We need a floor-standing seven-axis handling robot with a double gripper. Our customers run machining cells where a blank goes in and a finished part comes out through the same narrow door. They want the swap done in one visit, and they want the elbow swung aside when a door post is in the way. The blanks weigh up to 5 kg, and the only place we may touch them is a bore of 24 to 30 mm, 60 mm deep. A blank mustn't fall if the air fails. Customers will fit heavier tools later, so rate the arm for 35 kg at the flange, gripper included, on an ISO 9409-1-100-6-M8 face.

It has to reach 1.8 m from the swivel axis to the wrist centre, sweep 300 degrees round its column, turn every joint at 110 degrees a second or better, and repeat within 0.2 mm. The frame gets a floor patch 550 mm square and M16 anchors. A forklift must be able to shift the whole robot, so stay under 900 kg. There's coolant mist and swarf about. Our existing controller cabinet gives 200 V three-phase drives and 24 V, and the cells have 6 bar air.

Plan on 200 a year. I'd like parts and bought units to come to about €30,000 a robot without the cabinet. We have our own machining, gear cutting, sheet metal, welding, paint and assembly. Regular suppliers do castings of every sort, forgings, mouldings, extrusions, printed parts, heat treatment and circuit boards, and we buy standard drive parts from the trade.

## Design

**What 35 kg does to a long arm**

The reach sets the loads. I put the shoulder axis J2 250 mm ahead of the swivel J1 and 525 mm above the floor. It is 967 mm from J2 to the elbow J3, and 796 mm from there to the wrist centre. That gives 2,013 mm from the swivel axis.

The seventh axis could be a floor track, but a track moves the whole robot and leaves the elbow where it was, and it needs more than the 550 mm patch. I put a twist joint, J7, between the lower arm and the elbow. J3 stands 210 mm off that axis, so half a turn of J7 lengthens J2 to J3 to 1,202 mm. That is the worst pose for J2. With the long gripper's finger 373 mm beyond the wrist, the lever is 2.37 m and 35 kg makes 35 × 9.81 × 2.37 = 814 N m before the arm lifts itself.

**Where the weight may sit**

One kilogram at the stretched wrist centre costs J2 about 20 N m. From the forearm outward the castings are therefore A356 aluminium, and the wrist's milled and turned housings are 6061. The turned drum round the J3 reducer is steel, but it sits at the elbow. The base, shoulder, lower arm and elbow are ductile iron, which is stiffer and cheap by the kilogram. The main walls are heavy, about 46 mm in the shoulder and 50 mm in the sides of the lower arm. The 900 kg limit allows that, but J2 pays for it.

At 200 a year the cost aim rules out metal dies for links this size. I use sand castings, with printed cores for the hooked rooms inside. They ask for draft, 3 mm of stock on the main machined faces, and flat seats that can be milled from a few sides. The frame is laser-cut S235 plate and 88.9 mm square tube, welded under a 19 mm top plate. The J1 reducer sinks into it in a pot cast on the base.

**Seven joints and one harness**

Repeating within 0.2 mm at 2.37 m leaves J2 about 17 seconds of arc. That points to cycloidal reducers with their own output bearings, bought complete. Arm torques below are motor torque × ratio × 0.85.

- **J1:** 12.7 N m × 53/27 × 59 gives 1,250 N m. A motor on the axis would block the cables, so it stands 80 mm aside and drives through a spur pair. A sleeve with a 47 mm bore leads the harness up the middle.
- **J2:** A reducer like J1's, rated 1,470 N m, would leave only 656 N m for an iron arm. I take 3,430 N m at 201:1. A 6 kW motor of 19.1 N m then gives 3,260 N m. A 180 mm square motor won't enter the barrel's 171 mm bore, so I use a long 130 mm frame. Its brake holds 25 × 201 = 5,025 N m. A second leg supports the arm's far side on a 6012 bearing, and the harness crosses on the axis through that leg.
- **J7:** With its axis level and the forearm out sideways, the payload alone takes 35 × 9.81 × 1.379 = 473 N m of 950. The elbow, forearm and wrist must fit in the rest, which is to be tested. The motor lies across the arm and drives through a 3:1 bevel pair, which again leaves the centre open.
- **J3:** The payload takes 401 N m of 950. A housed motor like J7's is 200 mm long and would stand well out of the elbow. I bond a frameless stator with a 48 mm stack into the housing. Its 7.7 N m asks about 14 kPa of shear at the 86 mm bore.
- **J4 and J5:** 35 kg at the long gripper's finger, 0.386 m from the wrist centre, needs 133 N m against the 160 that their reducers are rated for.
- **J6:** 90 N m lets 35 kg sit 262 mm off the axis.

The three wrist motors could sit at the wrist. They weigh 10.5 kg together, and moving them about 0.8 m back to the elbow saves J2 some 82 N m. They drive three concentric shafts through spur pairs in one greased gearbox. Mitre gears and two toothed belts carry J5 and J6 on. The price is many small parts and coupled wrist motions, which the controller must correct.

The main harness runs as loose wires where it crosses a joint, so that they twist one by one. J4 turns 360 degrees each way and J6 450, too much for that, so slip rings with an air way carry the tool's lines there.

**Holding a blank by its bore**

A single gripper would need two visits, so two hang under one beam. Each has a 21.9 mm finger split along its length. The lower half is fixed, and a 40 mm air cylinder lifts the upper one by up to 10 mm. On the rod side at 5 bar it pulls π/4 × (40² − 16²) × 0.5 = 528 N, and I count on 525.

At full stretch and 180 degrees a second, a 5 kg blank pulls 129 N outward and weighs 49 N, together 138 N. If all of that acted along the finger, two faces at 525 N would need a friction coefficient of 0.13. The fingers are knurled, hardened 42CrMo4. Check valves keep the grip if the air fails, and a sensor at each jaw shows a finger that has spread on nothing. The valves sit ahead of the hoses, so a cut hose still drops the blank; they must move to the cylinders' ports, where their pilot hoses and their room have to be worked out.

**Building it and getting back in**

The J1 reducer, gear case and motor go together first. The shoulder is lowered over them and bolted from below, and then the base with its frame is bolted to the reducer, also from below. The lower arm follows, then the shoulder's far leg. The elbow must be bolted on through the open J7 gear room before that motor and cap close it. The wrist motors and gearbox slide into the forearm as one cassette, and the assembled wrist slides onto the three shaft ends. Both shoulder motors come out later through one cover.

**Check against the brief**

What still has to be worked out, above and below, isn't in the model that follows. Its release waits for all of it.

- **35 kg at the flange:** to be tested. I estimate that the stretched arm with its 11 kg gripper and a further 35 kg uses all of J2's 3,260 N m. Counting the gripper inside the 35 kg frees roughly 240 N m, which heavy castings could use up. The suppliers must confirm the reducer ratings.
- **Tool face:** met for the bolt circle, the 63 mm recess, the dowel hole and the 125 mm outside diameter of ISO 9409-1-100-6-M8. The flange is 158 mm across to hold the bumper ring, and a tool that centres on the outside wouldn't fit over that, so its front 10 mm are turned down to 125 mm. It is missed for a flat tool plate, because the swivel stands 42 mm out of the face. Such a tool needs a 46 mm bore like the adapter's, or the swivel must come off, and a plug for its hole has to be worked out.
- **Reach 1.8 m:** met, 2,013 mm, and more with J7 turned over.
- **Sweep 300 degrees:** met, 330.
- **One visit, elbow aside:** the two grippers and J7 give the motions, but clearance isn't shown. The buyer must tell us the door's size and where its post stands, and the path of the 336 mm beam, both blanks and the elbow has to be worked out from that.
- **110 degrees a second:** the drive speeds allow it, but it is to be tested under load. At that speed J2's motor turns at 3,685 rpm, where 6 kW leaves 15.5 of its 19.1 N m. That makes 15.5 × 201 × 0.85 = 2,648 N m against the stretched arm's 3,260 − 240 = 3,020; the motor's short overload must cover the rest. The slowest joint is J7 at 130. J2 does 175 at 5,863 rpm, close to its motor's 6,000.
- **Repeat within 0.2 mm:** to be tested.
- **Floor patch and anchors:** met, 480 × 463 mm with six M16 holes. If J2's 7,000 N m peak went into the two anchors at the weaker end, each would see 7,000 / (2 × 0.463) = 7.6 kN. The anchors' maker has to confirm that load for the customer's concrete.
- **Under 900 kg:** estimated at 785 kg, to be weighed.
- **Forklift:** missed for forks straight under the frame, because its webs and connector panel leave no way through. The robot has to ride on a pallet, tied down at the frame's M10 lashing points. It needs bolt-on fork pockets, with their screws and its balance on the forks worked out.
- **Bores of 24 to 30 mm, air failure:** the finger spans 21.9 to 31.9 mm. Grip and holding time are to be tested, and with a cut hose the hold is missed. A collar on the finger would touch the blank's end face, so there is none. On the short gripper a blank wider than about 55 mm at that face would meet the rod guide with 50 mm of finger in it, and one wider than about 84 mm the end of the beam with 46 mm. The controller stops at 46 − 2 = 44 mm, so there only the bore is touched. On the long gripper that is missed for large blanks. The end face then lies 112 mm from J6's axis and the valve block's edge 33 mm, so a blank longer than 112 − 33 = 79 mm and wider than about 100 mm meets the block, and the leads under it hang lower still. Another place for them has to be worked out. Even then a blank wider than about 148 mm meets the beam. The short gripper's sensor ends 41 mm beyond J6's axis, so a blank longer than 112 + 41 = 153 mm can meet that or the bracket behind it. The long gripper's own place has to be worked out too.
- **Coolant mist and swarf:** to be tested. Gear rooms are sealed, and most outside cables lie in conduit or a sleeve. It is missed in two places. The gripper's hoses and leads are bare, and so is a short run behind the forearm. They need a sleeve, whose tight bends at the valve block and way through the rear cover's 13 mm grommet have to be worked out. The battery board in the frame has no box of its own. It needs a sealed one, which fits only once the board has moved out from under the power socket, and that new place has to be worked out too.
- **Supply:** met for 200 V, 24 V and 6 bar. Whether the cabinet has an amplifier for each of the seven axes, up to 31 A for J2, is still to be asked of the buyer. The encoders also need 5 V at 0.6 A, which the cabinet isn't said to give, so a small converter for the cabinet's rail comes with the robot and makes these 3 W from the 24 V.
- **200 a year, €30,000:** not costed. Sand castings, a plain welded frame and bought drives serve it.

Other weak spots remain. At J1 the harness twists 165 degrees over at most 330 mm, or 500 degrees a metre, so it is a wearing part. With J7 at zero the forearm must stop 32 degrees short of its lowered limit to clear the lower arm, or 71 short when it is turned over the J7 motor, and the bumper ring limits J5 to 112 of its 125 degrees. The controller's interference zones guard both. J7, J4, J5, J6 and the lowered end of J3 have no hard stops of their own. J7 and that end of J3 must get them, and their sizes for an overrun at speed have to be worked out; J7 turns 190 degrees each way, so its stop must swing along for part of the turn. An overrun at speed bends the J1 stop pin or crushes a J2 pad, which is then renewed.

design.py (build123d, millimetres) builds the pieces and their assembly, and ends with product, the parts list, where each made piece names the folder of its shop programs. Its other words: bodies: what moves as one, the first standing still; joins: how the copies of a body hold; joints: a tree, each at 0 in the pose drawn; stops: copies that meet at the end of a range; couples: gears, screws, belts and cables; order: each copy with the way it comes from, and how far; show: about six seconds of the product at work; stands: false if it is held, hung or bolted down; mounted: what a wall, door or bench holds; yearly: how many are made in a year; spec: the ratings, loads, sizes and flows of such a product; drives: what moves each axis; tools: tool points with their payload; harnesses: wires and cables with their ends, holds and runs, cut to length. Part 1 of 6:

FILE: design.py
"""Seven-axis handling robot for 35 kg, on a forklift frame, with a double gripper."""

import functools
import math
from bisect import bisect
from itertools import accumulate
from typing import NamedTuple

from build123d import *


X, Y, Z = Vector(1, 0, 0), Vector(0, 1, 0), Vector(0, 0, 1)

# ---------------------------------------------------------------- axes and pose
FRAME_TURN, FOREARM_SLOPE, TOOL_TURN = 12, 18, -52
J2_FORWARD, J2_HEIGHT = 250, 525
J7_BACK, J7_SEAT = 605, 663  # from J2 to the face that carries the J7 reducer
J3_FORWARD, J3_UP = 210, 220  # from that face to J3
FOREARM, J4_DROP = 795, 30  # from J3 along and down to the wrist centre
FLANGE_FACE, BEAM_TOP = 165, 255  # below the wrist centre

WORLD = Location()
FRAME = Rot(0, 0, FRAME_TURN)
ARM = Pos(-J2_FORWARD, 0, J2_HEIGHT)
ELBOW = ARM * Pos(J7_BACK - J3_FORWARD, 0, J7_SEAT + J3_UP)
FORE = ELBOW * Rot(0, -FOREARM_SLOPE, 0) * Pos(-FOREARM, 0, -J4_DROP)  # origin at the wrist centre, x back along J4
HEAD = Pos(FORE.position)
TOOL = HEAD * Pos(0, 0, -BEAM_TOP) * Rot(0, 0, TOOL_TURN)

# ---------------------------------------------------------------- fits and standard sizes
PLAY, PRESS, SHRINK, SEAT = 0.04, 0.06, 0.08, 0.01  # slip fit, press fit, the same in a warmed housing, a bearing on its k5 shaft and in its N7 bore
STOCK, LEAD = 3, 0.5  # machining stock, lead-in
PITCH = {3: 0.5, 4: 0.7, 5: 0.8, 6: 1, 8: 1.25, 10: 1.5, 12: 1.75, 14: 2, 16: 2, 20: 1.5, 32: 1.5}  # M20 and M32: EN 60423 gland threads
CLEAR = {3: 3.4, 4: 4.5, 5: 5.5, 6: 6.6, 8: 9, 10: 11, 12: 13.5, 14: 15.5, 16: 17.5}  # ISO 273
COUNTERBORE = {3: 6.5, 4: 8, 5: 10, 6: 11, 8: 14.5, 10: 17.5, 12: 20, 14: 23, 16: 26}
CAP_HEAD = {3: (5.5, 2.5), 4: (7, 3), 5: (8.5, 4), 6: (10, 5), 8: (13, 6), 10: (16, 8), 12: (18, 10), 14: (21, 12), 16: (24, 14)}  # ISO 4762: head, key
HEX_HEAD = {8: (13, 5.3), 10: (16, 6.4), 16: (24, 10)}  # ISO 4017: across flats, height
KEYS = {12: (4, 1.5), 16: (5, 2), 19: (6, 2.5), 20: (5, 1.1), 24: (8, 3), 30: (5, 1.1)}  # DIN 6885 by shaft, the low form on tubes: width, height above the shaft
ROTOR_KEY, SHAFT_KEY, TUBE_KEY = (6, 6, 25), (4, 4, 14), (5, 3, 16)
HUB_SCREW_AT, PINION_SCREW_AT = 5, 16  # the set screws that keep keyed hubs from sliding, from their ends
BEARINGS = {"6003": (17, 35, 10), "6004": (20, 42, 12), "6012": (60, 95, 18), "6201": (12, 32, 10), "6801": (12, 21, 5), "6803": (17, 26, 5), "6804": (20, 32, 7), "6805": (25, 37, 7), "6806": (30, 42, 7),
            "6808": (40, 52, 7), "6901": (12, 24, 6), "6908": (40, 62, 12)}
DRILL_POINT = 118
DOWEL_FLOAT = 1  # each way along the slot of a dowel that only clocks its piece


# ---------------------------------------------------------------- places and patterns
def polar(r, degrees):
    return r * math.cos(math.radians(degrees)), r * math.sin(math.radians(degrees))


def facing(origin, way, across=None):
    """The place at origin whose z points along way, and whose x along across."""
    way = Vector(way).normalized()
    across = Vector(across) if across is not None else Y if abs(way.X) > 0.99 else X
    return Plane(origin, across - way * across.dot(way), way).location


def point(place, *p):
    return (place * Pos(*p)).position


def heading(place, way):
    return point(place, Vector(way)) - place.position


def circle(d, count, start=0.0, without=()):
    """Even places on a bolt circle."""
    return [polar(d / 2, start + 360 * k / count) for k in range(count) if k not in without]


def bearing_bore(code):
    """Diameter and depth of a bearing's seat."""
    return BEARINGS[code][1] - SEAT, BEARINGS[code][2]


def side(y):
    """The upright plane at y, drawn on in x and z."""
    return Plane.XZ.offset(-y)


def far(points):
    """x and z of places, as seen from the far side."""
    return [(x, -z) for x, z in points]


def paired(points):
    """Places, and their mirror images across the second axis."""
    return [(s * a, b) for a, b in points for s in (1, -1)]


class Screws(NamedTuple):
    """Like screws whose heads bear on one plane; grip is what they pass before their thread takes hold."""
    seat: Location
    points: list
    size: int
    length: float
    grip: float
    kind: str = "ISO4762"

    @property
    def places(self):
        return [self.seat * (p if isinstance(p, Location) else Pos(*p)) for p in self.points]


class Servo(NamedTuple):
    """A housed AC servo motor with brake and encoder."""
    square: float
    diagonal: float
    flange: float
    body: float
    length: float
    cap: float
    pilot: float
    bolts: float
    screw: int
    shaft: int
    reach: float
    socket: float


class Cyclo(NamedTuple):
    """A cycloidal reducer with its own output bearing: z = 0 on the face at its input, and the carrier ends at output."""
    case: float
    length: float
    carrier: float
    spigot: float
    shaft: float

    @property
    def output(self):
        return self.length + 4


class Bevel(NamedTuple):
    """A straight bevel gear, apex at the origin and hub toward -z."""
    module: float
    teeth: int
    mate: int
    face: float
    hub: float
    back: float
    bore: float


# ---------------------------------------------------------------- motors and reducers
# Slim frames: the shoulder and the arm's top have no room for the usual 180 and 130 mm squares.
SERVO_4KW = Servo(130, 165, 12, 170, 212, 64, 110, 145, 8, 24, 55, 36)
SERVO_6KW = SERVO_4KW._replace(body=240, length=282)
SERVO_2KW = Servo(100, 130, 10, 158, 200, 64, 95, 115, 6, 19, 50, 36)
SERVO_1KW = Servo(80, 104, 8, 126, 162, 54, 70, 90, 5, 16, 35, 29)
SERVO_750W = SERVO_1KW._replace(body=112, length=148)
CYCLO = {"J1": Cyclo(280, 88, 220, 168, 84), "J2": Cyclo(264, 88, 230, 176, 44), "J7": Cyclo(176, 54, 132, 144, 56), "J3": Cyclo(200, 47, 140, 152, 36),
         "J4": Cyclo(116, 43, 86, 92, 40), "J5": Cyclo(146, 42, 104, 112, 32), "J6": Cyclo(116, 38, 86, 92, 30)}
RATIO = {"J1": 59, "J2": 201, "J7": 59, "J3": 145, "J4": 49, "J5": 59, "J6": 59}
SPIGOT, RECESS = 3, 2  # how deep a reducer's case and its carrier are centred

# ---------------------------------------------------------------- floor frame
FRAME_SIDE, FRAME_HEIGHT, FRAME_HOLE, TOP_PLATE = 410, 85, 352, 19.05
FOOT_LENGTH, FOOT_WIDTH, FOOT_PLATE = 480, 142, 9.53
POST, POST_WALL, POST_CORNER, WEB = 88.9, 6.35, 9, 6.35
POST_AT, POST_HEIGHT = (FRAME_SIDE - POST) / 2, FRAME_HEIGHT - TOP_PLATE - FOOT_PLATE
SIDE_WEB_AT, CROSS_WEB_AT, CROSS_WEB_HEIGHT, WEB_NOTCH = 134, -110, 32, [(-102, 0), (-64, -22), (64, -22), (102, 0)]  # both clear the base's pot
GUSSET_AT, GUSSET = (136, 184), [(0, 0), (32, 0), (32, 6), (6, 50), (0, 50)]
GUSSETS = [(s, t * v) for s in (-1, 1) for t in (1, -1) for v in GUSSET_AT[s > 0:]]  # the rear posts have one each
ANCHOR_HOLES, LEVELLING_AT = [(-223, 52), (223, 52), (223, -52)], [(-223, 0), (-223, -52), (223, 0)]  # in each foot; M16 floor anchors
LEVELLING_SCREWS = Screws(FRAME * Pos(0, 0, 12), [(u, v + s * POST_AT) for s in (1, -1) for u, v in LEVELLING_AT], 16, 12, 12 - FOOT_PLATE, "ISO4017")
POST_MIDDLE = FOOT_PLATE + POST_HEIGHT / 2
LASHING_SCREWS = Screws(FRAME, [facing((u, s * FRAME_SIDE / 2, POST_MIDDLE), Y * s) for u in (-POST_AT, POST_AT) for s in (1, -1)], 10, 16, 0, "ISO4017")
PANEL_WIDTH, PANEL_HEIGHT, PANEL_SHEET = 282, 54, 3.04
PANEL = FRAME * facing((FRAME_SIDE / 2, 0, POST_MIDDLE), X)
PANEL_SCREWS = Screws(PANEL * Pos(0, 0, PANEL_SHEET), paired([(PANEL_WIDTH / 2 - 8, 0)]), 6, 12, PANEL_SHEET)
FRAME_EARTH = Screws(FRAME * facing((POST_AT, POST / 2 - POST_AT + 1, POST_MIDDLE), Y), [(0, 0)], 6, 10, 1)  # clamps the earth lug on a bare patch

# ---------------------------------------------------------------- base and J1
BASE_SIDE, BASE_WAIST, BASE_PLATE, BASE_PAD, PAD_SIDE = 400, 384, 14, 18, 110
BASE_FLOOR, BASE_POT, BASE_WELL, BASE_MOUTH = 46, (146, 165, 173), 143, 120  # the pot that sinks the reducer into the frame: its radii outside and inside
RIBS, RIB_WIDTH, RIB = 12, 13, [(167, 95), (196, 95), (186, 112), (174, 126), (168, 126)]
J1_TOP, J1_FLANGE_Z, FOOT_Z = 158, 101, 127
J1 = facing((0, 0, J1_TOP), -Z)
J1_OUTPUT = J1_TOP - CYCLO["J1"].output
J1_NECK, J1_INPUT_LENGTH, J1_ROOM, J1_PINION_ROOM = 200, 70, 118, 66
J1_FLANGE, FOOT_D, FOOT_BORE, FOOT_FLANGE, FOOT_CIRCLE = 326, 290, 270, 12, 302
J1_SLEEVE, J1_SLEEVE_BORE, J1_SEAL, J1_SEAL_WIDTH = 55, 47, 72, 8
J1_SLEEVE_SEAT, J1_WHEEL_SEAT = (CYCLO["J1"].shaft + 2 + PRESS, 0, 20), (CYCLO["J1"].shaft + PLAY, 0, 3)  # ground after hardening
J1_MOTOR_SEAT, J1_O_RING, J1_CORD, J1_O_RING_SEAT = 3.5, 70, 2.5, 1.5  # the motor's pilot shuts the gear room on an O-ring
J1_MODULE, J1_PINION, J1_WHEEL = 2, 27, 53
J1_CENTRES, J1_MOTOR_TURN, J1_DECK, J1_MOTOR_Z = J1_MODULE * (J1_PINION + J1_WHEEL) / 2, -122, 200, 228
GEAR_CASE = Pos(0, 0, J1_TOP) * Rot(0, 0, J1_MOTOR_TURN)
J1_MOTOR = GEAR_CASE * facing((J1_CENTRES, 0, J1_MOTOR_Z - J1_TOP), -Z)
NIPPLE, J1_OUTLET = (GEAR_CASE * Pos(*polar(50, s * 120), J1_DECK - J1_TOP) for s in (1, -1))  # grease in and out
BASE_SCREWS = Screws(FRAME * Pos(0, 0, FRAME_HEIGHT + 10), [(u, s * v) for u, v in paired([(176, 140), (140, 176)]) for s in (1, -1)], 16, 30, 10, "DIN7984")
BASE_SOLES, SOLE_D, LIFTING_HOLES = circle(446, 4, 45), 80, circle(400, 4, 32)
BASE_DOWELS, BASE_DOWEL = [(172, -172), (-172, 172)], 16
J1_CARRIER_SCREWS = Screws(FRAME * facing((0, 0, J1_OUTPUT - 10), -Z), circle(156, 16), 12, 30, 10)  # driven from below, between the feet
J1_WHEEL_SCREWS = Screws(GEAR_CASE * Pos(0, 0, 16), circle(72, 6), 5, 20, 10)
GEAR_CASE_SCREWS = Screws(GEAR_CASE * Pos(0, 0, J1_DECK - J1_TOP), [polar(92, s * a) for a in (56, 105, 155) for s in (1, -1)], 8, 55, J1_DECK - J1_TOP)
FOOT_SCREWS = Screws(facing((0, 0, FOOT_Z - 13), -Z), circle(FOOT_CIRCLE, 12, 15), 10, 25, 13)  # driven from below, before the base goes on
FOOT_DOWEL = Pos(FOOT_CIRCLE / 2, 0, FOOT_Z)
# The stop pin holds J1's peak torque within its yield; an overrun at speed bends it, and it is then renewed
J1_STOP_AT, STOP_D, STOP_SEAT, BUFFER_D, BUFFER_HEIGHT = 194, 30, 36, 48, 28
J1_STOP = FRAME * Pos(J1_STOP_AT, 0, FRAME_HEIGHT + 1 + STOP_SEAT)
STOP_LUG, STOP_LUG_HEIGHT = [(-J1_STOP_AT - 10, -14, 6), (-136, -38, 4), (-136, 38, 4), (-J1_STOP_AT - 10, 14, 6)], 22

# ---------------------------------------------------------------- shoulder and J2
# Rows of a flowing body: two edge points, the extent below and above their plane, the fullness there, and the widest line.
SHOULDER_ROWS = [(-145, 90, 145, 90, -145, 145, 2, 2, 0), (-145, 152, 145, 152, -145, 146, 2, 2, 0), (-154, 210, 141, 210, -140, 165, 2, 2.4, 0),
                 (-154, 282, 120, 300, -62, 180, 2.6, 2.6, 0), (-178, 335, 76, 388, -58, 196, 3, 3, 0), (-232, 392, -22, 488, -58, 212, 3, 3.4, 0),
                 (-278, 423, -122, 560, -58, 220, 3, 4, 0), (-305, 441, -197, 606, -58, 222, 3, 4.6, 0)]
ROOT_ROWS = [(60, -50, 110, 152, 276), (150, 8, 172, 158, 272), (247, 30, 202, 160, 270)]  # the root of the far leg: y, from x to x, from z to z
ROOT_WAY = [(40, -6, 58, 200, 230), (130, 56, 120, 200, 230), (195, 86, 146, 200, 230), (250, 88, 148, 200, 230)]  # cored
SHOULDER_WALL, SHOULDER_COVER_WALL, BAY_WALL, COVER_WALL, COVER_STOCK = 46, 34, 24, 4.5, 2
SHOULDER_JOG = 25.5  # the shoulder is lowered this far off centre, to pass the J1 motor
RECESS_EDGE = [(-84, 224, 14), (-84, 290, 40), (-210, 408, 5), (-330, 408, 5), (-330, 224, 5)]  # the bay that the lower conduit swings in
BARREL_D, BARREL_BORE, J2_FLANGE_D, J2_RING, J2_FLANGE = 192, 171, 230, 70, 14
COVER_FOOT = 211
SHOULDER_SEAM = facing((-62, -152, COVER_FOOT), (0.3, -1, 0.3), (1, 0.3, 0))
SHOULDER_COVER_SCREWS = Screws(SHOULDER_SEAM * Pos(0, 0, 8), [(-72, 143), (-148, 208), (-40, 334), (8, 302), (160, 136), (176, 52)], 6, 20, 8)
BAND_FROM, BAND_TO, BAND_TURNS, BAND_THICK = 184, 208, (-146, -20), 2.4
J2 = ARM * facing((0, J2_RING + J2_FLANGE, 0), Y)
J2_MOTOR = J2 * Pos(0, 0, 4)
J2_CASE, J2_CASE_FLANGE = (10, 96), (295, 56, 84)  # the reducer's case from z to z, and its flange
J2_CARRIER_SCREWS = Screws(J2 * Pos(0, 0, 76), circle(208, 16, 11.25), 10, 90, 76)  # driven from behind: their tips show in the shoulder's flange
J2_CASE_SCREWS = Screws(J2 * Pos(0, 0, J2_CASE_FLANGE[1] + 19), circle(280, 24, 7.5), 8, 35, 19)
FAR_LEG_EDGE = [(14, 158, 20), (206, 158, 20), (206, 330, 90), (-30, 587, 200), (-312, 587, 61), (-312, 463, 61), (-98, 463, 14), (-98, 335, 60), (14, 196, 30)]
FAR_LEG_FOOT, FAR_LEG_FLOOR, FAR_LEG_FAR, FAR_LEG_WALL = 244, 280, 360, 40
FAR_LEG_ROOM = [(84, 196, 14), (152, 196, 14), (152, 309, 36), (-54, 533, 100), (-112, 533, 5), (-112, 495, 5), (-46, 495, 20), (-46, 353, 12), (24, 270, 10), (84, 270, 20)]  # cored
LEG_LID_EDGE = [(-308, 467, 57), (-84, 467, 20), (-84, 583, 40), (-308, 583, 57)]
FAR_LEG_SCREWS = Screws(facing((0, FAR_LEG_FOOT + 70, 0), Y), far([(x, z) for x in (60, 174) for z in (184, 215, 246)]), 16, 100, 70)
FOOT_PLUGS = Screws(WORLD, [Rot(0, 0, a) * facing((r, 0, 176), (1, 0, -0.35)) for a, r in ((-165, 147.5), (-154, 149), (-145, 150), (-111, 152.5))], 6, 8, 0, "ISO4026")  # close the holes for a user's cable clamps
FAR_LEG_PLUG = Screws(facing((-22, FAR_LEG_FOOT + 2, 282), -Y), [(0, 0)], 8, 12, 0, "ISO4026")  # in the hole for a lifting eye

# ---------------------------------------------------------------- lower arm and J7: x and z from J2, with corner radii
ARM_NEAR, ARM_PARTING, ARM_FAR, ARM_WALL, HUB_BORE = 76, 110, 234, 52, 234
HUB_FAR = J2_RING + J2_FLANGE + J2_CASE_FLANGE[1]
HUB_EDGE = [(-149, -190, 149), (260, -90, 20), (300, 290, 20), (196, 232, 60), (150, 176, 60), (9, 156, 200), (-149, 116, 70)]
ARM_ROOM = [(208, -48, 20), (312, -28, 30), (490, 282, 150), (538, 400, 100), (620, 494, 80), (666, 556, 30), (660, 604, 16), (534, 604, 20), (526, 522, 100), (376, 324, 300),
            (152, 110, 16), (208, 56, 40)]  # cored
ARM_EDGE = [(92, 122, 16), (168, 46, 20), (168, -104, 24), (347, -76, 60), (540, 255, 200), (578, 350, 60), (580, 385, 40), (648, 475, 120), (680, 540, 120),
            (700, 622, 60), (676, 722, 56), (556, 722, 56), (497, 553, 200), (339, 359, 400)]
ARM_COVER_EDGE = [(188, 62, 20), (204, -60, 30), (338, -40, 40), (520, 262, 150), (556, 356, 40), (556, 392, 14), (532, 424, 20), (474, 446, 16), (373, 358, 200), (212, 168, 60)]
ARM_COVER_HEIGHT, ARM_WINDOW = 13, 26
ARM_RECESS, ARM_RECESS_DEPTH = Pos(166, 177, 193) * Rot(0, -44, 0), 8  # cast into the arm's front, behind the hub
ARM_COVER_SCREWS = Screws(ARM * facing((0, ARM_NEAR - 4, 0), -Y), [(206, 62), (252, -34), (330, -22), (424, 138), (506, 272), (538, 388), (478, 426), (386, 346), (300, 246), (226, 158)], 6, 16, 5)
BACK_PLUGS = Screws(ARM * facing((0, ARM_FAR, 0), Y), far([(270, 20), (400, 190), (470, 350), (597, 511)]), 8, 12, 0, "ISO4026")  # close the holes that clamp the casting for milling
FITTING_PLATE, FITTING_PLATE_SIZE, FITTING_SHEET = ARM * facing((590, ARM_NEAR + 1, 514), -Y) * Rot(0, 0, -24), (104, 58), 6.35
FITTING_SCREWS = Screws(FITTING_PLATE * Pos(0, 0, FITTING_SHEET), paired([(44, 21), (44, -21)]), 5, 16, FITTING_SHEET)
FITTINGS = [(8 + u, v) for u, v in paired([(10, 10), (10, -10)])]  # spare ports, plugged
SERVICE_PLATE, SERVICE_PLATE_SIZE, SERVICE_SHEET = FITTING_PLATE * Pos(-26, -67), (80, 60), 1.9  # closes a hand hole
SERVICE_SCREWS = Screws(SERVICE_PLATE * Pos(0, 0, SERVICE_SHEET), paired([(33, 23), (33, -23)]), 4, 10, SERVICE_SHEET)
SIDE_PLUGS = Screws(ARM * facing((0, ARM_NEAR, 0), -Y), [(594, 429), (590, 580), (468, 456)], 8, 12, 0, "ISO4026")  # close the holes for a user's equipment
HUB_CAP, HUB_CAP_D, HUB_DOME_D, HUB_CAP_HEIGHT = J2 * Pos(0, 0, J2_CASE[1]), 276, 208, 58
# Just past each end of J2, a dog on the hub cap meets a padded block on the far leg; an overrun at speed crushes the pad, and it is then renewed
J2_RANGE, J2_OVERRUN, STOP_PAD = [-31, 144], 2, (30, 36, 8)
STOP_BLOCK_TURN, STOP_BLOCK_SPAN, DOG_SPAN = 65, 29, 17  # degrees about J2; the block's span is over its pads
STOP_BLOCK_RADII, STOP_BLOCK_FROM = (HUB_DOME_D / 2 + 3, 150), 20  # it passes over the heads of the hub cap's screws
STOP_WEB, STOP_WEB_THICK = [(-232, 377, 16), (-70, 377, 16), (-70, 490, 16), (-232, 490, 16)], 28  # carries the block in the far leg's inner corner
J2_PADS = [HUB_CAP * Rot(0, 0, STOP_BLOCK_TURN + s * STOP_BLOCK_SPAN / 2) * facing((STOP_BLOCK_RADII[0] + STOP_PAD[0] / 2, -s * STOP_PAD[2], STOP_BLOCK_FROM + STOP_PAD[1] / 2), Y * s) for s in (-1, 1)]
DOG_TURNS = [STOP_BLOCK_TURN + limit + s * (J2_OVERRUN + (STOP_BLOCK_SPAN + DOG_SPAN) / 2) for s, limit in zip((-1, 1), J2_RANGE)]
HUB_CAP_SCREWS = Screws(HUB_CAP * Pos(0, 0, 9), circle(247, 8, 22.5), 8, 25, 9)
J7 = ARM * Pos(J7_BACK, 0, J7_SEAT)
J7_APEX, J7_FLOOR, J7_UNDER, J7_ROOM, J7_SLEEVE, J7_SLEEVE_BORE, J7_SEAL, J7_SEAL_WIDTH = 26, 43, 48, 120, 35, 31, 47, 7
J7_SLEEVE_SEAT, J7_SLEEVE_JOURNAL = (J7_SLEEVE + 1 + PRESS, -58, -J7_FLOOR), (J7_SLEEVE, 3 - J7_FLOOR, CYCLO["J7"].length + 2)  # ground after hardening
J7_FLANGE, J7_FLANGE_THICK, J7_CAP_D = 208, 16, 138
J7_HOUSING = [(0, -J7_UNDER), (71, -J7_UNDER), (80, -18), (J7_FLANGE / 2, -13), (J7_FLANGE / 2, STOCK), (0, STOCK)]
J7_MOTOR = J7 * facing((0, 116, -J7_APEX), -Y, -X)
J7_MOTOR_WELL, MOTOR_CAP_D, MOTOR_CAP_HEIGHT = 54, 148, 106
MOTOR_CAP = J7 * facing((0, ARM_FAR, -J7_APEX), Y)
MOTOR_CAP_SCREWS = Screws(MOTOR_CAP * Pos(0, 0, 40), circle(126, 4), 5, 50, 40)
J7_CASE_SCREWS = Screws(J7 * Pos(0, 0, 7.5), circle(192, 14), 8, 20, 7.5)
J7_CAP_SCREWS = Screws(J7 * facing((0, 0, -J7_UNDER - 5), -Z), circle(129, 6), 4, 12, 5)
J7_CARRIER_SCREWS = Screws(J7 * facing((0, 0, CYCLO["J7"].output - 46), -Z), circle(102, 12, 15), 10, 60, 46)  # driven up through the open gear room
RING, RING_D, RING_BORE = J7 * Pos(0, 0, CYCLO["J7"].output - RECESS), 148, 82
RING_DOWEL = J7 * Pos(51, 0, CYCLO["J7"].output)
RING_PLUGS = Screws(RING * Pos(0, 0, 14), [Rot(0, 0, 30 * k) * facing((RING_D / 2 - 0.2, 0, 0), X) for k in range(12)], 6, 8, 0, "ISO4026")  # close the holes for a user's cable clamps
J7_WHEEL, J7_PINION = Bevel(1.5, 54, 18, 11, 56, 24, 42), Bevel(1.5, 18, 54, 11, 30, 100, 19)
NEEDLE_D, NEEDLE_WIDTH, NEEDLE_FIT = 37, 12, 0.02  # DIN 618 HK 3012 on the J7 pinion's hub, in an N6 seat
NEEDLE_DEPTH, NEEDLE_WAY = 42, 37.5  # its depth under the motor's flange and the bore that leads to it

# ---------------------------------------------------------------- elbow and J3: from J3
LEG_PLANE = Plane(Rot(0, 28, 0))
LEG_ROWS = [(186, -16, 280, -16, -22, 32, 2.6, 2.6, 4), (164, -68, 270, -88, -33, 42, 2.5, 2.5, 4), (124, -104, 222, -162, -52, 53, 2.4, 2.4, 0),
            (68, -114, 122, -236, -68, 66, 2.6, 2.5, 0), (0, -116, 0, -296, -76, 76, 2.8, 2.8, 0)]
LEG_ROOT_ROWS = [(146, -16, 274, -16, -146, -70, 4, 3, -114), (146, -72, 268, -72, -144, -72, 3.6, 3, -112), (150, -108, 248, -108, -143, -72, 3, 2.5, -108), (160, -146, 208, -146, -128, -76, 2, 2, -102)]  # blends the leg into the ring
RING_AT = RING.position - ELBOW.position
ELBOW_WALL, ELBOW_SEAM, J3_RING, J3_FACE, J3_FLANGE_D, DRUM_D = 18, -246, -170, -157, 212, 216
SWING_EDGE = [(-200, -170, 5), (60, -170, 110), (136, -106, 30), (330, -62, 5), (330, 200, 5), (-200, 200, 5)]  # the room that the forearm swings in
CONDUIT_SWING = [(60, -137, 5), (330, -80, 5), (330, 100, 5), (60, 100, 5)]  # deeper where the conduit lands
SWING_FILLET, LEG_WAY, LEG_WAY_D = 14, [(210, -20, -125), (200, -108, -122), (160, -156, -86), (100, -194, -53)], 18  # the cored way of the J3 leads
J3 = ELBOW * facing((0, J3_FACE, 0), Y)
J3_RING_SCREWS = Screws(ELBOW * facing((0, J3_RING + 1, 0), -Y), circle(184, 14, 49)[:9], 8, 30, 12)
J3_CARRIER_SCREWS = Screws(ELBOW * facing((0, -146, 0), -Y), circle(108, 10), 10, 60, 45)
STATOR_D, STATOR_BORE, STATOR_FROM, STATOR_LENGTH, SHIELD_D, SHIELD_THICK = 115, 86, -182, 48, 136, 10
STATOR, MOTOR_WALL = ELBOW * facing((0, STATOR_FROM, 0), -Y), STATOR_FROM + 6
END_TURNS_D, END_TURNS, AIR_GAP, ROTOR_CUP, ROTOR_WEB = STATOR_D - 8, 4, 0.7, 72, 16  # potted tooth coils; the magnets sit on a cup
# The end shield's bearing slides in an H7 seat, and a wave washer behind it presses the other one onto its shoulder
WAVE_WASHER, WAVES, WAVE_FITTED, WAVE_FREE, SHIELD_LIP = (27.5, 34.5, 0.4), 3, 2, 4.6, 2.5
SHIELD_BEARING = -SHIELD_LIP - WAVE_FITTED - BEARINGS["6003"][2]
SHIELD = ELBOW * facing((0, ELBOW_SEAM, 0), -Y) * Rot(0, 0, -28)
BRAKE_D, BRAKE_LENGTH, ENCODER_D, ENCODER_LENGTH = 84, 26, 44, 15
SHIELD_SCREWS = Screws(SHIELD * Pos(0, 0, -5), circle(125, 6, 30), 4, 16, 5)
EARTH_STUD = Screws(SHIELD * Pos(0, 0, 0.8), [polar(50, -20)], 4, 8, 0.8)  # clamps the ring lug that earths the frameless motor
BRAKE_SCREWS = Screws(SHIELD * Pos(0, 0, 22), circle(72, 3, 60), 4, 30, 22)
ENCODER_SCREWS = Screws(SHIELD * Pos(0, 0, BRAKE_LENGTH + 11), circle(35, 2, 90), 3, 16, 11)
ELBOW_COVER_SCREWS = Screws(SHIELD * Pos(0, 0, 16), [polar(56, s * a) for a in (62, 128) for s in (1, -1)], 5, 25, 16)
CABLE_ARM_EDGE = [(-46, -46, 45), (126, -46, 30), (150, -94, 60), (184, -134, 24), (256, -134, 24), (256, 46, 110), (-46, 46, 45)]
CABLE_ARM_FOOT, CABLE_ARM_NEAR, CABLE_ARM_FAR, CABLE_WAY, CABLE_WAY_D, CABLE_LID = 76, 116, 184, (214, -98), 38, 3.04
J3_PAD = ELBOW * facing((CABLE_WAY[0], 5, CABLE_WAY[1] + 29), Z, Y)  # on the roof of the cable way: the forearm's back meets it just past the raised end of J3
CABLE_ARM_SCREWS = Screws(ELBOW * facing((CABLE_WAY[0], 122, CABLE_WAY[1]), Y), paired([(25, 19), (25, -19)]), 8, 60, 122 - CABLE_ARM_FOOT)
CABLE_LID_SCREWS = Screws(ELBOW * facing((0, CABLE_ARM_FAR + CABLE_LID, 0), Y), far([(-38, 0), (70, 38), (70, -38), (218, 8), (248, -70), (160, -93)]), 4, 12, CABLE_LID)
LEG_LID_SCREWS = Screws(facing((0, FAR_LEG_FAR + CABLE_LID, 0), Y), far([(-301, 525), (-235, 474), (-235, 576), (-130, 576), (-91, 500)]), 4, 12, CABLE_LID)

# ---------------------------------------------------------------- forearm: x back from the wrist centre
FORE_FLANGE, FORE_FLANGE_D, FORE_FLANGE_DROP, FORE_FLANGE_THICK = 255, 188, 22, 14
FORE_WALL, FORE_SEAM, FORE_SIDE, FORE_BOSS, FORE_PARTING = 7, 862, 101, 114, -10
# x, half width, bottom, top, fullness below and above
FORE_ROWS = [(262, 86, -110, 66, 2, 2), (300, 79, -104, 60, 2, 2), (350, 68, -90, 57, 2, 2), (420, 67, -80, 60, 2, 2), (520, 70, -61, 71, 2.2, 2.1), (610, 79, -52, 80, 3.4, 2.3),
             (685, 93, -54, 95, 5, 2.5), (742, 98, -70, 123, 7, 2.7), (800, 98, -71, 125, 7, 2.7), (870, 98, -71, 123, 7, 2.7), (902, 95, -69, 116, 6.5, 2.7)]
FORE_TAIL = 50
FORE_BOSS_SEAT, FORE_BOSS_BORE = 14, 56  # for the bearing on the far side of J3
J3_AT = Vector(FOREARM, 0, J4_DROP)
MOTOR_PLATE, MOTOR_PLATE_THICK, GEARBOX, GEARBOX_FLOOR, GEARBOX_LID = 750, 12, 680, 22, 40
MOTOR_PLATE_EDGE = [(-82, -55, 9), (82, -55, 9), (82, 24, 20), (72, 58, 20), (56, 90, 20), (36, 105, 9), (-36, 105, 9), (-56, 90, 20), (-72, 58, 20), (-82, 24, 20)]
GEARBOX_EDGE = [(-66, 44, 14), (-66, -41, 22), (66, -41, 22), (66, 44, 14)]
GEARBOX_LOBES = [(40.5, 18), (21, 29)]  # over the J6 pinion and over its hub: radius, depth
WRIST_MODULE, PINION, WHEEL, MOTOR_DIP = 1.5, {"J4": 22, "J5": 23, "J6": 46}, {"J4": 38, "J5": 37, "J6": 40}, 21
SLIM_HUB, SLIM_SET_SCREW = 24.8, -115  # the set screw stands so far from the pinion's key, where the hub has its full wall
MOTOR_TURN, LINE_KEY = {"J4": 180 + MOTOR_DIP, "J5": -MOTOR_DIP, "J6": 90}, {"J4": 180, "J5": 180, "J6": 0}  # about J4, from y toward z
MOTOR_AT = {axis: polar(WRIST_MODULE * (PINION[axis] + WHEEL[axis]) / 2, turn) for axis, turn in MOTOR_TURN.items()}
WRIST_MOTOR = {axis: FORE * facing((MOTOR_PLATE + MOTOR_PLATE_THICK, *at), -X, Y if axis == "J6" else Z) for axis, at in MOTOR_AT.items()}
WRIST_ROTOR = {axis: FORE * facing((MOTOR_PLATE + MOTOR_PLATE_THICK, *MOTOR_AT[axis]), -X, (0, *polar(1, turn + 180 - ((LINE_KEY[axis] - turn) * WHEEL[axis] - 180) / PINION[axis])))
               for axis, turn in MOTOR_TURN.items()}  # turned so that the teeth mesh
LINE = {axis: FORE * facing((0, 0, 0), X) * Rot(0, 0, turn) for axis, turn in LINE_KEY.items()}
PLATE_SCREWS = Screws(FORE * facing((MOTOR_PLATE + MOTOR_PLATE_THICK, 0, 0), X), paired([(64, 53), (50, 82)]), 6, 25, MOTOR_PLATE_THICK)
GEARBOX_SCREWS = Screws(FORE * facing((MOTOR_PLATE - 93, 0, 0), -X), far(paired([(45, 33), (21, -34)])), 5, 100, 93)
GEARBOX_DOWELS, GEARBOX_DOWEL = [FORE * facing((x, y, z), X) for x in (GEARBOX, MOTOR_PLATE) for y, z in paired([(57, 22)])], 5
J4_SEAL, J4_SEAL_WIDTH, LID_ROOM = 40, 7, 30
GEARBOX_NIPPLE, TOP_PLUG = FORE * Pos(GEARBOX - 22, -20, GEARBOX_EDGE[0][1]), FORE * facing((650, -46, 81), (0, -0.5, 0.866))  # the nipple is reached under the plug
PINION_FROM = 14  # from the motor's flange
GEARBOX_PLUGS = Screws(FORE * facing((0, GEARBOX_EDGE[0][0], 0), -Y), [(GEARBOX - 23, 0), (MOTOR_PLATE + MOTOR_PLATE_THICK - PINION_FROM - PINION_SCREW_AT, MOTOR_AT["J4"][1])],
                       6, 8, 0, "ISO4026")  # the drains; the set screws of the J4 wheel and pinion are reached through them
J4_TUBE, J5_TUBE, J6_SHAFT = (228, 687), (156, 721.5), (100, 756)  # from x to x
J6_BAR, STEADY_D, STEADY_LENGTH, STEADY_AT = 12.7, 14.3, 19, (345, 545)  # two bushes keep the J6 shaft from whirling in the J5 tube
J4_TUBE_BORE, J5_TUBE_BORE = 23.75, 14.6
J4_JOURNAL = (30 + SEAT, GEARBOX - GEARBOX_LID - 2 - J4_TUBE[0], J4_TUBE[1] - J4_TUBE[0])  # for the lip seal, the wheel and the bearing; ground after hardening
J6_WHEEL_AT, THRUST_BORE, THRUST_D, THRUST_THICK = J6_SHAFT[1] - 29, 12.8, 25.4, 4.76  # by a washer between their wheels, the J5 tube and the J6 shaft keep each other's bearing in its seat
REAR_COVER_SCREWS = Screws(FORE * facing((FORE_SEAM + 10, 0, 0), X), paired([(88, 36), (56, 102)]), 5, 20, 10)
BELT_PITCH, BELT_WIDTH, BELT_BACK, PULLEY_TEETH, PULLEY_HUB, PULLEY_FACE = 5, 15, 2, 30, 10, 17  # 5MGT
PULLEY_D = round(PULLEY_TEETH * BELT_PITCH / math.pi - 1.14, 2)

# ---------------------------------------------------------------- wrist
J4_FACE, J4_NOSE, J4_HOUSING_D, CHANNEL_AT = 223, 180, 126, -78
J4 = FORE * facing((J4_FACE, 0, 0), -X)
WRIST_BACK = J4_FACE - CYCLO["J4"].output
WRIST_SCREWS = Screws(FORE * facing((FORE_FLANGE - FORE_FLANGE_THICK, 0, -FORE_FLANGE_DROP), -X), paired([polar(84, a) for a in (-38, 2, 42)]), 8, 30, FORE_FLANGE_THICK)
WRIST_DOWELS = [FORE * facing((FORE_FLANGE, y, z - FORE_FLANGE_DROP), X) for y, z in paired([polar(84, -18)])]
J4_CASE_SCREWS = Screws(FORE * facing((J4_FACE + 24, 0, 0), X), circle(104, 12, 15), 5, 35, 24)
LINE_TURN, LINE_AT, LINE_WAY = 122, 33, 13  # where the tool lines pass the J4 carrier
J4_CARRIER_SCREWS = Screws(FORE * facing((WRIST_BACK + 38, 0, 0), X), circle(2 * LINE_AT, 8, LINE_TURN, (0,)), 6, 50, 38)
UNION_D, UNION_ROTOR, UNION_LENGTH = 94, 78, 40
UNION_SCREWS = Screws(FORE * facing((FORE_FLANGE + 5, 0, 0), X), paired([polar(63, -30)]), 5, 16, 5)
CROSS_AT, HEAD_D, NECK_R, CHEEK_NEAR, CHEEK_THICK, CHEEK_FAR = 128, 160, 50, -88, 12, 60
WRIST_BLOCK = [(84, -12, 12), (112, -49, 24), (172, -49, 16), (172, 49, 16), (112, 49, 24), (84, 12, 12)]
J5 = FORE * facing((0, CHEEK_NEAR + CHEEK_THICK, 0), Y)
J5_OUTPUT = CHEEK_NEAR + CHEEK_THICK + CYCLO["J5"].output
J5_RING_SCREWS = Screws(FORE * facing((0, CHEEK_NEAR + 3, 0), -Y), circle(132, 12, 75)[:8], 6, 20, CHEEK_THICK - 3)
J5_CARRIER_SCREWS = Screws(HEAD * facing((0, J5_OUTPUT - 35, 0), -Y), circle(84, 8, 0, (6,)), 8, 50, 35)
CARTRIDGE_D, CARTRIDGE_LENGTH, CARTRIDGE_BORE = 50, 32, 27
CROSS = {"J5": FORE * facing((CROSS_AT, -48, 0), -Y), "J6": FORE * facing((CROSS_AT, 40, 0), Y)}  # the inner ends of the two cartridges
CARTRIDGE_SCREWS = Screws(FORE, [facing((CROSS_AT, y, -CARTRIDGE_D / 2 - 9.5), -Z) for y in (-58, 50)], 8, 12, 0, "ISO4026")  # each stands in a dimple of its cartridge
IDLER_D, IDLER_DROP, IDLER_THROW, IDLER_HEIGHT, IDLER_SPACER = 32, 25.5, 3, 21, 8  # eccentric rollers on the backs of the wrist belts, at mid travel
IDLERS = [FORE * facing((CROSS_AT / 2, y, -IDLER_DROP), Y * y) for y in (CHEEK_NEAR, CHEEK_FAR + CHEEK_THICK + IDLER_SPACER)]
NEAR_IDLER_SCREW, FAR_IDLER_SCREW = (Screws(p * Pos(0, 0, 15), [(IDLER_THROW, 0)], 6, length, 15 + under) for p, length, under in zip(IDLERS, (25, 35), (0, IDLER_SPACER)))
CHEEK_SCREWS = Screws(FORE * facing((0, CHEEK_FAR + 5, 0), Y), [(x, s * z) for x, z in ((112, 32), (152, 27)) for s in (1, -1)], 6, 20, 5)
SIDE_COVER_SCREWS = Screws(FORE * facing((0, CHEEK_NEAR - 5, 0), -Y), [(-28, -30), (-28, 30), (96, -37), (168, 0)], 4, 12, 5)
FAR_COVER_HEIGHT = 38
FAR_COVER_SCREWS = Screws(FORE * facing((0, CHEEK_FAR + CHEEK_THICK + 8, 0), Y), [(-68, 0), (40, 60), (40, -60), (170, 0)], 4, 16, 8)
CHEEK_PLUG = Screws(FORE * Rot(0, 48, 0) * facing((2.2 - HEAD_D / 2, CHEEK_FAR + CHEEK_THICK / 2, 0), -X), [(0, 0)], 6, 8, 0, "ISO4026")  # in the hole for the J5 zeroing gauge
J4_PINION_SEAT = (25 + SEAT, 60, 68)  # diameter, from and to of the seat for a 6805 bearing
J5_DRIVER, J5_MITRE = Bevel(1.5, 30, 30, 8, 43, WRIST_BACK - CROSS_AT - 0.5, 20), Bevel(1.5, 30, 30, 8, 28, 48, 12)
J6_DRIVER, J6_MITRE = Bevel(1.25, 22, 22, 6, 19.5, 31, 12), Bevel(1.25, 22, 22, 6, 24, 40, 12)
J5_JOURNAL, J6_JOURNAL = (BEARINGS["6808"][0] + SEAT, 6.5), (BEARINGS["6803"][0] + SEAT, 5)  # on the drivers' hubs; their shoulders take the teeth's thrust
AXLE_MITRE, HEAD_MITRE = Bevel(1.5, 30, 30, 8, 28, 40, 12), Bevel(1.5, 30, 30, 8, 34, 40, 20)
KEEPER_D, KEEPER_THICK = 51, 3.04  # the discs that keep the wrist belts on
KEEPER_SCREWS = Screws(WORLD, [p * Pos(0, 0, CARTRIDGE_LENGTH + PULLEY_HUB + PULLEY_FACE + KEEPER_THICK) for p in CROSS.values()], 4, 10, KEEPER_THICK, "ISO10642")
HEAD_FOOT, HEAD_WIDTH = 90, 118
GREASE_PLUGS = Screws(WORLD, [*(J7 * facing((s * 75, 0, -30), X * s) for s in (1, -1)), *(FORE * facing((CROSS_AT, 12, s * 49), Z * s) for s in (1, -1)),
                              *(HEAD * facing((s * HEAD_WIDTH / 2, 12, -76), X * s) for s in (1, -1)), J1_OUTLET], 8, 12, 0, "ISO4026")  # fill and drain
J6 = HEAD * facing((0, 0, -HEAD_FOOT), -Z)
J6_CASE_SCREWS = Screws(J6 * Pos(0, 0, 31), circle(104, 12, 15), 5, 40, 31)
STEM_D, STEM_TOP, STEM_STEP, STEM_FLAT = 12, 36, -18, 1.4  # the swivel's leads rise from a step, and lie along a flat while the stem goes in
STEM_SCREW = Screws(HEAD * Pos(0, 0, STEM_TOP + 36), [(0, 2.2)], 4, 45, 36)  # off centre, so that the stem can't turn
STEM_SEAL, STEM_SEAL_WIDTH, J5_SLEEVE_BORE, LEAD_AT, LEAD_D = 24, 7, 12, 2.3, (3.4, 4)
LEAD_SEAL = J5_SLEEVE_BORE + 1  # free size: the sleeve squeezes it onto the leads

# ---------------------------------------------------------------- flange and gripper
FLANGE = TOOL * facing((0, 0, BEAM_TOP - FLANGE_FACE), -Z)  # z = 0 on the tool face, z toward the tool
FLANGE_D, FLANGE_THICK, BUMPER_D, BUMPER_HEIGHT, ADAPTER_HEIGHT = 158, 35, 210, 36, 38  # the bumper ring belongs to the tool
ISO_CIRCLE, ISO_OUTSIDE, ISO_STEP, ISO_RECESS, ISO_DOWEL = 100, 125, 10, 63, 8  # ISO 9409-1-100-6-M8; the step is how far the outside diameter reaches back
FLANGE_SCREWS = Screws(FLANGE * Pos(0, 0, -15), circle(48, 8), 6, 30, 18)
BUMPER_SCREWS = Screws(FLANGE * Pos(0, 0, -22), circle(140, 4, 45), 5, 25, 13)
ADAPTER_SCREWS = Screws(FLANGE * Pos(0, 0, 18), circle(ISO_CIRCLE, 6), 8, 30, 18)
SWIVEL_SCREWS = Screws(FLANGE * Pos(0, 0, ADAPTER_HEIGHT + 4), circle(56, 2, 90), 4, 12, 4)
BEAM_FROM, BEAM_TO, BEAM_WIDTH, BEAM_HEIGHT = -148, 188, 62, 40
BEAM_SCREWS = Screws(TOOL * facing((0, 0, -14), -Z), [polar(42, a) for a in (30, 150, 210, 330)], 6, 80, 14 + BEAM_TOP - FLANGE_FACE - ADAPTER_HEIGHT)
GRIPPER_AT, FINGER_DROP = (-116, 146), (32, 64)  # the short and the long gripper
GRIPPERS = [TOOL * Pos(u, 0, 0) for u in GRIPPER_AT]
CYLINDER_SIDE, CYLINDER_HEIGHT, CYLINDER_BORE, ROD_D, STROKE, GUIDE_HEIGHT, ROD_BUSH = 52, 33, 40, 16, 10, 14, 18
GUIDE_UNDER, JAW_WIDTH, SPINE_AT, ANVIL = BEAM_HEIGHT + GUIDE_HEIGHT, 44, 25, 17
# Each finger is split along its length: the jaw lifts the upper half, and the knurled halves spread in a bore of 23 to 31
FINGER_D, FINGER_LENGTH, FINGER_SPLIT, SHANK, SHANK_LENGTH, KNURL = 21.9, 96, 0.5, 8, 36, (46, 84)
CYLINDER_SCREWS = Screws(TOOL * Pos(0, 0, 26), [(u + a, b) for u in GRIPPER_AT for a, b in paired([(20, 20), (20, -20)])], 5, 35, 26)
BRACKET_SCREWS = Screws(TOOL * Pos(0, 0, -7), [(u + 33, v) for u in GRIPPER_AT for v in (14, -14)], 6, 60, GUIDE_UNDER - 7)
JAW_TOP = STROKE + 0.5  # below the rod guide
JAW_SCREWS = Screws(TOOL * facing((0, 0, -GUIDE_UNDER - JAW_TOP - 5), -Z), [(u, 0) for u in GRIPPER_AT], 8, 20, 5)
FINGERS = [g * facing((SHANK_LENGTH / 2, 0, -GUIDE_UNDER - drop), -X, Z * s) for g, drop in zip(GRIPPERS, FINGER_DROP) for s in (-1, 1)]  # the fixed half, then the moving one
FINGER_SCREWS = Screws(WORLD, [f * facing((FINGER_SPLIT / 2, 0, SHANK_LENGTH / 2 + z), -X) for f in FINGERS for z in (-11.5, 11.5)], 5, 16, SHANK - FINGER_SPLIT / 2, "ISO10642")
SENSOR_RISE = STROKE - 1.5  # above the shut jaw's lower edge
SENSORS = [g * facing((SPINE_AT, 0, SHANK + SENSOR_RISE - GUIDE_UNDER - drop), -X) for g, drop in zip(GRIPPERS, FINGER_DROP)]  # uncovered by a jaw that has spread on nothing
SENSOR_LENGTH, SENSOR_PITCH = 50, 1  # IEC 60947-5-2: M8 x 1
SENSOR_NUTS = [sensor * facing((0, 0, -back), -Z) for sensor, back in zip(SENSORS, (22, 36))]
REST_PADS, REST_PAD = [g * facing((-3, 3 - BEAM_WIDTH / 2, -21), -Y) for g in GRIPPERS], (41, 23, 9.53)  # the tool lies on them in its stand
REST_PAD_HOLES = paired([(11, 0)])
REST_PAD_SCREWS = Screws(WORLD, [pad * Pos(*p, REST_PAD[2]) for pad in REST_PADS for p in REST_PAD_HOLES], 5, 16, REST_PAD[2])
VALVES, VALVE_SIZE = TOOL * Pos(4, 0, -BEAM_HEIGHT), (58, 60, 24)
VALVE_SCREWS = Screws(VALVES * facing((0, 0, -19), -Z), [(-14, 24), (14, -24)], 4, 30, 19)
SILENCER = Screws(VALVES * facing((VALVE_SIZE[0] / 2, -14, -14), X), [(0, 0)], 10, 6, 0)

# ---------------------------------------------------------------- conduits
CONDUIT_D, CONDUIT_BORE, GLAND_LENGTH = 32, 26, 30
FOOT_GLAND = Rot(0, 0, J1_MOTOR_TURN + 90) * facing((-90, 14, 256), (-1, 0, -0.25), Y)
LEG_GLAND, HUB_GROMMET = facing((-138, FAR_LEG_FLOOR + 26, FAR_LEG_EDGE[5][1]), -Z), ARM * Rot(0, -45, 0) * facing((153.5, 208, 0), -X)
WRIST_GLAND = FORE * facing((208, 0, CHANNEL_AT - 25), -Z, (-0.4, -1, 0))  # the loop ends behind the sweep of the tool
CLAMP_HEIGHT, CLAMP_SPACER, CLAMP_POST_D, CLAMP_POST_LENGTH, CLAMP_STUD = 23, 26, 26, 96, 6
CLAMP_POST = FORE * facing((198, -68, 0), -Y, (-0.75, 0, 0.66))
CLAMP_POST_SCREW = Screws(CLAMP_POST * Pos(0, 0, 71), [(0, 0)], 8, 80, 71)
CLAMP_SEATS = {"drum": FORE * Pos(J3_AT) * Rot(0, -25, 0) * facing((DRUM_D / 2, -124, 0), X, Z), "root": FORE * facing((692, -43, 90), (-0.3, -0.55, 0.78), (-1, 0.1, -0.3)),
               "tube": FORE * facing((430, -35, 51), (0, -0.5, 0.866), -X), "wrist": CLAMP_POST * facing((CLAMP_POST_D / 2, 0, CLAMP_POST_LENGTH - 12), X, (0, 1, 0.25))}  # x along the conduit
ARM_GROMMET, TAIL_GROMMET = ARM * facing((636, ARM_NEAR, 550), -Y), FORE * facing((918, -95, 6), -Y)
VENT_PIPE, VENT_D, VENT_AT = [(0, -48, 0), (0, -127, 25), (-66, -127, 40), (-140, -27, 100), (-140, 68, 0)], 6.35, -28  # ends under the elbow's swing
VENT_EYE = J7 * facing((VENT_PIPE[-1][0], VENT_AT, J7_FLANGE_THICK / 2), (VENT_PIPE[-1][0], VENT_AT, 0), Z)
VENT_STUD = Screws(VENT_EYE, [(0, 0)], 5, 50, math.hypot(VENT_PIPE[-1][0], VENT_AT) - J7_FLANGE / 2)
BOARD, BOARD_SIZE, TRAY_LENGTH, STANDOFF = FRAME * Pos(171, 55, POST_MIDDLE - PANEL_HEIGHT / 2 + 10), (64, 112), 143, 10
BOARD_SCREWS = Screws(BOARD * Pos(0, 0, 1.6), paired([(23, 51), (23, -51)]), 3, 8, 1.6)
BOARD_PEGS = [(x, s * y, d) for x, y, d in ((-27.3, 8.15, 3), (-27.3, 36.85, 3), (27, 23.55, 3.2)) for s in (1, -1)]  # Micro-Fit and D-sub 25
CELL_AT = (2, -14)
BOARD_PEGS += [(CELL_AT[0] + x, CELL_AT[1] + y, 2.64) for x, y in ((-6, 2.75), (6, 49.23))]  # Keystone 2460 AA holder
POWER_SOCKET, AIR_INLET = PANEL * Pos(-46, 5, PANEL_SHEET), PANEL * Pos(103, 6, PANEL_SHEET)
SOCKET_SCREWS, SOCKET_CUTOUT = Screws(POWER_SOCKET * Pos(0, 0, 4), paired([(65, 16), (65, -16)]), 4, 8, 4), (112, 35)  # Han 24 B flange
AXES = ("J1", "J2", "J7", "J3", "J4", "J5", "J6")
SIGNALS = {**{axis: ("+5V", "GND", "VBAT", "SCREEN", f"{axis}_SDP", f"{axis}_SDN") for axis in AXES}, "tool": ("+24V", "GND", "VALVE1", "VALVE2", "JAW1", "JAW2")}

SIGNAL_PINS = {line: (f"J{2 + k // 4}", [3 * (k % 4) + n for n in (1, 13, 2, 14, 3, 15)]) for k, line in enumerate(SIGNALS)}  # header and pins on the board
TRAY_WIDTH, TRAY_TIE = 224, (72, 22)
TIE_BRACKETS = [GEAR_CASE * Pos(-29, 0, J1_DECK - J1_TOP), J7 * Pos(-14, 0, CYCLO["J7"].output)]
TIE_BRACKET_SIZE, TIE_SHEET, TIE_HOLES = (24, 22, 38), 1.9, [(-18.5, 6), (-18.5, -6)]
TIE_SCREWS = Screws(WORLD, [bracket * Pos(*p, TIE_SHEET) for bracket in TIE_BRACKETS for p in TIE_HOLES], 4, 8, TIE_SHEET)
TIE_POSTS = [ELBOW * facing((196, CABLE_ARM_NEAR + 9, -22), Y), FORE * facing((64, CHEEK_NEAR, 31), -Y), *(ARM * facing((x, ARM_FAR - ARM_WALL - 2, z), -Y) for x, z in ((272, 160), (484, 372)))]
LONG_TIE_POST = FORE * facing((MOTOR_PLATE + MOTOR_PLATE_THICK, 52, 66), X)


# ================================================================ shapes
def section(xa, ya, xb, yb, z0, z1, below, above, mid, slope):
    """A closed outline standing on the line a to b, from z0 to z1; fullness 2 is an ellipse, 6 nearly square. Both halves lean in from mid by the draft."""
    middle, along, edges = Vector((xa + xb) / 2, (ya + yb) / 2, mid), Vector(xb - xa, yb - ya, 0), []
    half, along = along.length / 2, along.normalized()
    for high, power in ((z1 - mid, above), (z0 - mid, below)):
        lean = min(slope * abs(high), 0.6 * half)
        turns = [k * math.pi / 400 for k in range(401)]
        rise = [abs(math.sin(t)) ** (2 / power) if 0 < k < 400 else 0 for k, t in enumerate(turns)]
        fine = [complex((half - lean * r) * math.copysign(abs(math.cos(t)) ** (2 / power), math.cos(t)), high * r) for t, r in zip(turns, rise)]
        run = [0, *accumulate(abs(b - a) for a, b in zip(fine, fine[1:]))]
        spots = [(bisect(run, s := run[-1] * k / 12) - 1, s) for k in range(1, 12)]
        flat = [fine[0], *(fine[i] + (fine[i + 1] - fine[i]) * ((s - run[i]) / (run[i + 1] - run[i])) for i, s in spots), fine[-1]]
        ways = [(along * -lean + Z * (way * high)).normalized() * (run[-1] / 12) for way in (1, -1)]
        edges.append(Edge.make_spline([middle + along * p.real + Z * p.imag for p in flat], ways, parameters=list(range(13)), scale=False))
    return Wire(edges)


def even(rows, count=32):
    """Rows at even steps, on curves that pass through the given ones and never overshoot them."""
    steps = [max(math.dist(a[:2], b[:2]), math.dist(a[2:4], b[2:4]), abs(a[4] - b[4]), abs(a[5] - b[5])) for a, b in zip(rows, rows[1:])]
    rates = [[(v - u) / h for u, v in zip(a, b)] for a, b, h in zip(rows, rows[1:], steps)]
    slopes = [rates[0], *([2 * p * q / (p + q) if p * q > 0 else 0 for p, q in zip(a, b)] for a, b in zip(rates, rates[1:])), rates[-1]]
    out = []
    for i in range(count):
        s, k = i * sum(steps) / (count - 1), 0
        while k < len(steps) - 1 and s > steps[k]:
            s, k = s - steps[k], k + 1
        t, h = s / steps[k], steps[k]
        out.append([(1 + 2 * t) * (1 - t) ** 2 * a + t * (1 - t) ** 2 * h * p + t * t * (3 - 2 * t) * b + t * t * (t - 1) * h * q for a, b, p, q in zip(rows[k], rows[k + 1], slopes[k], slopes[k + 1])])
    return out
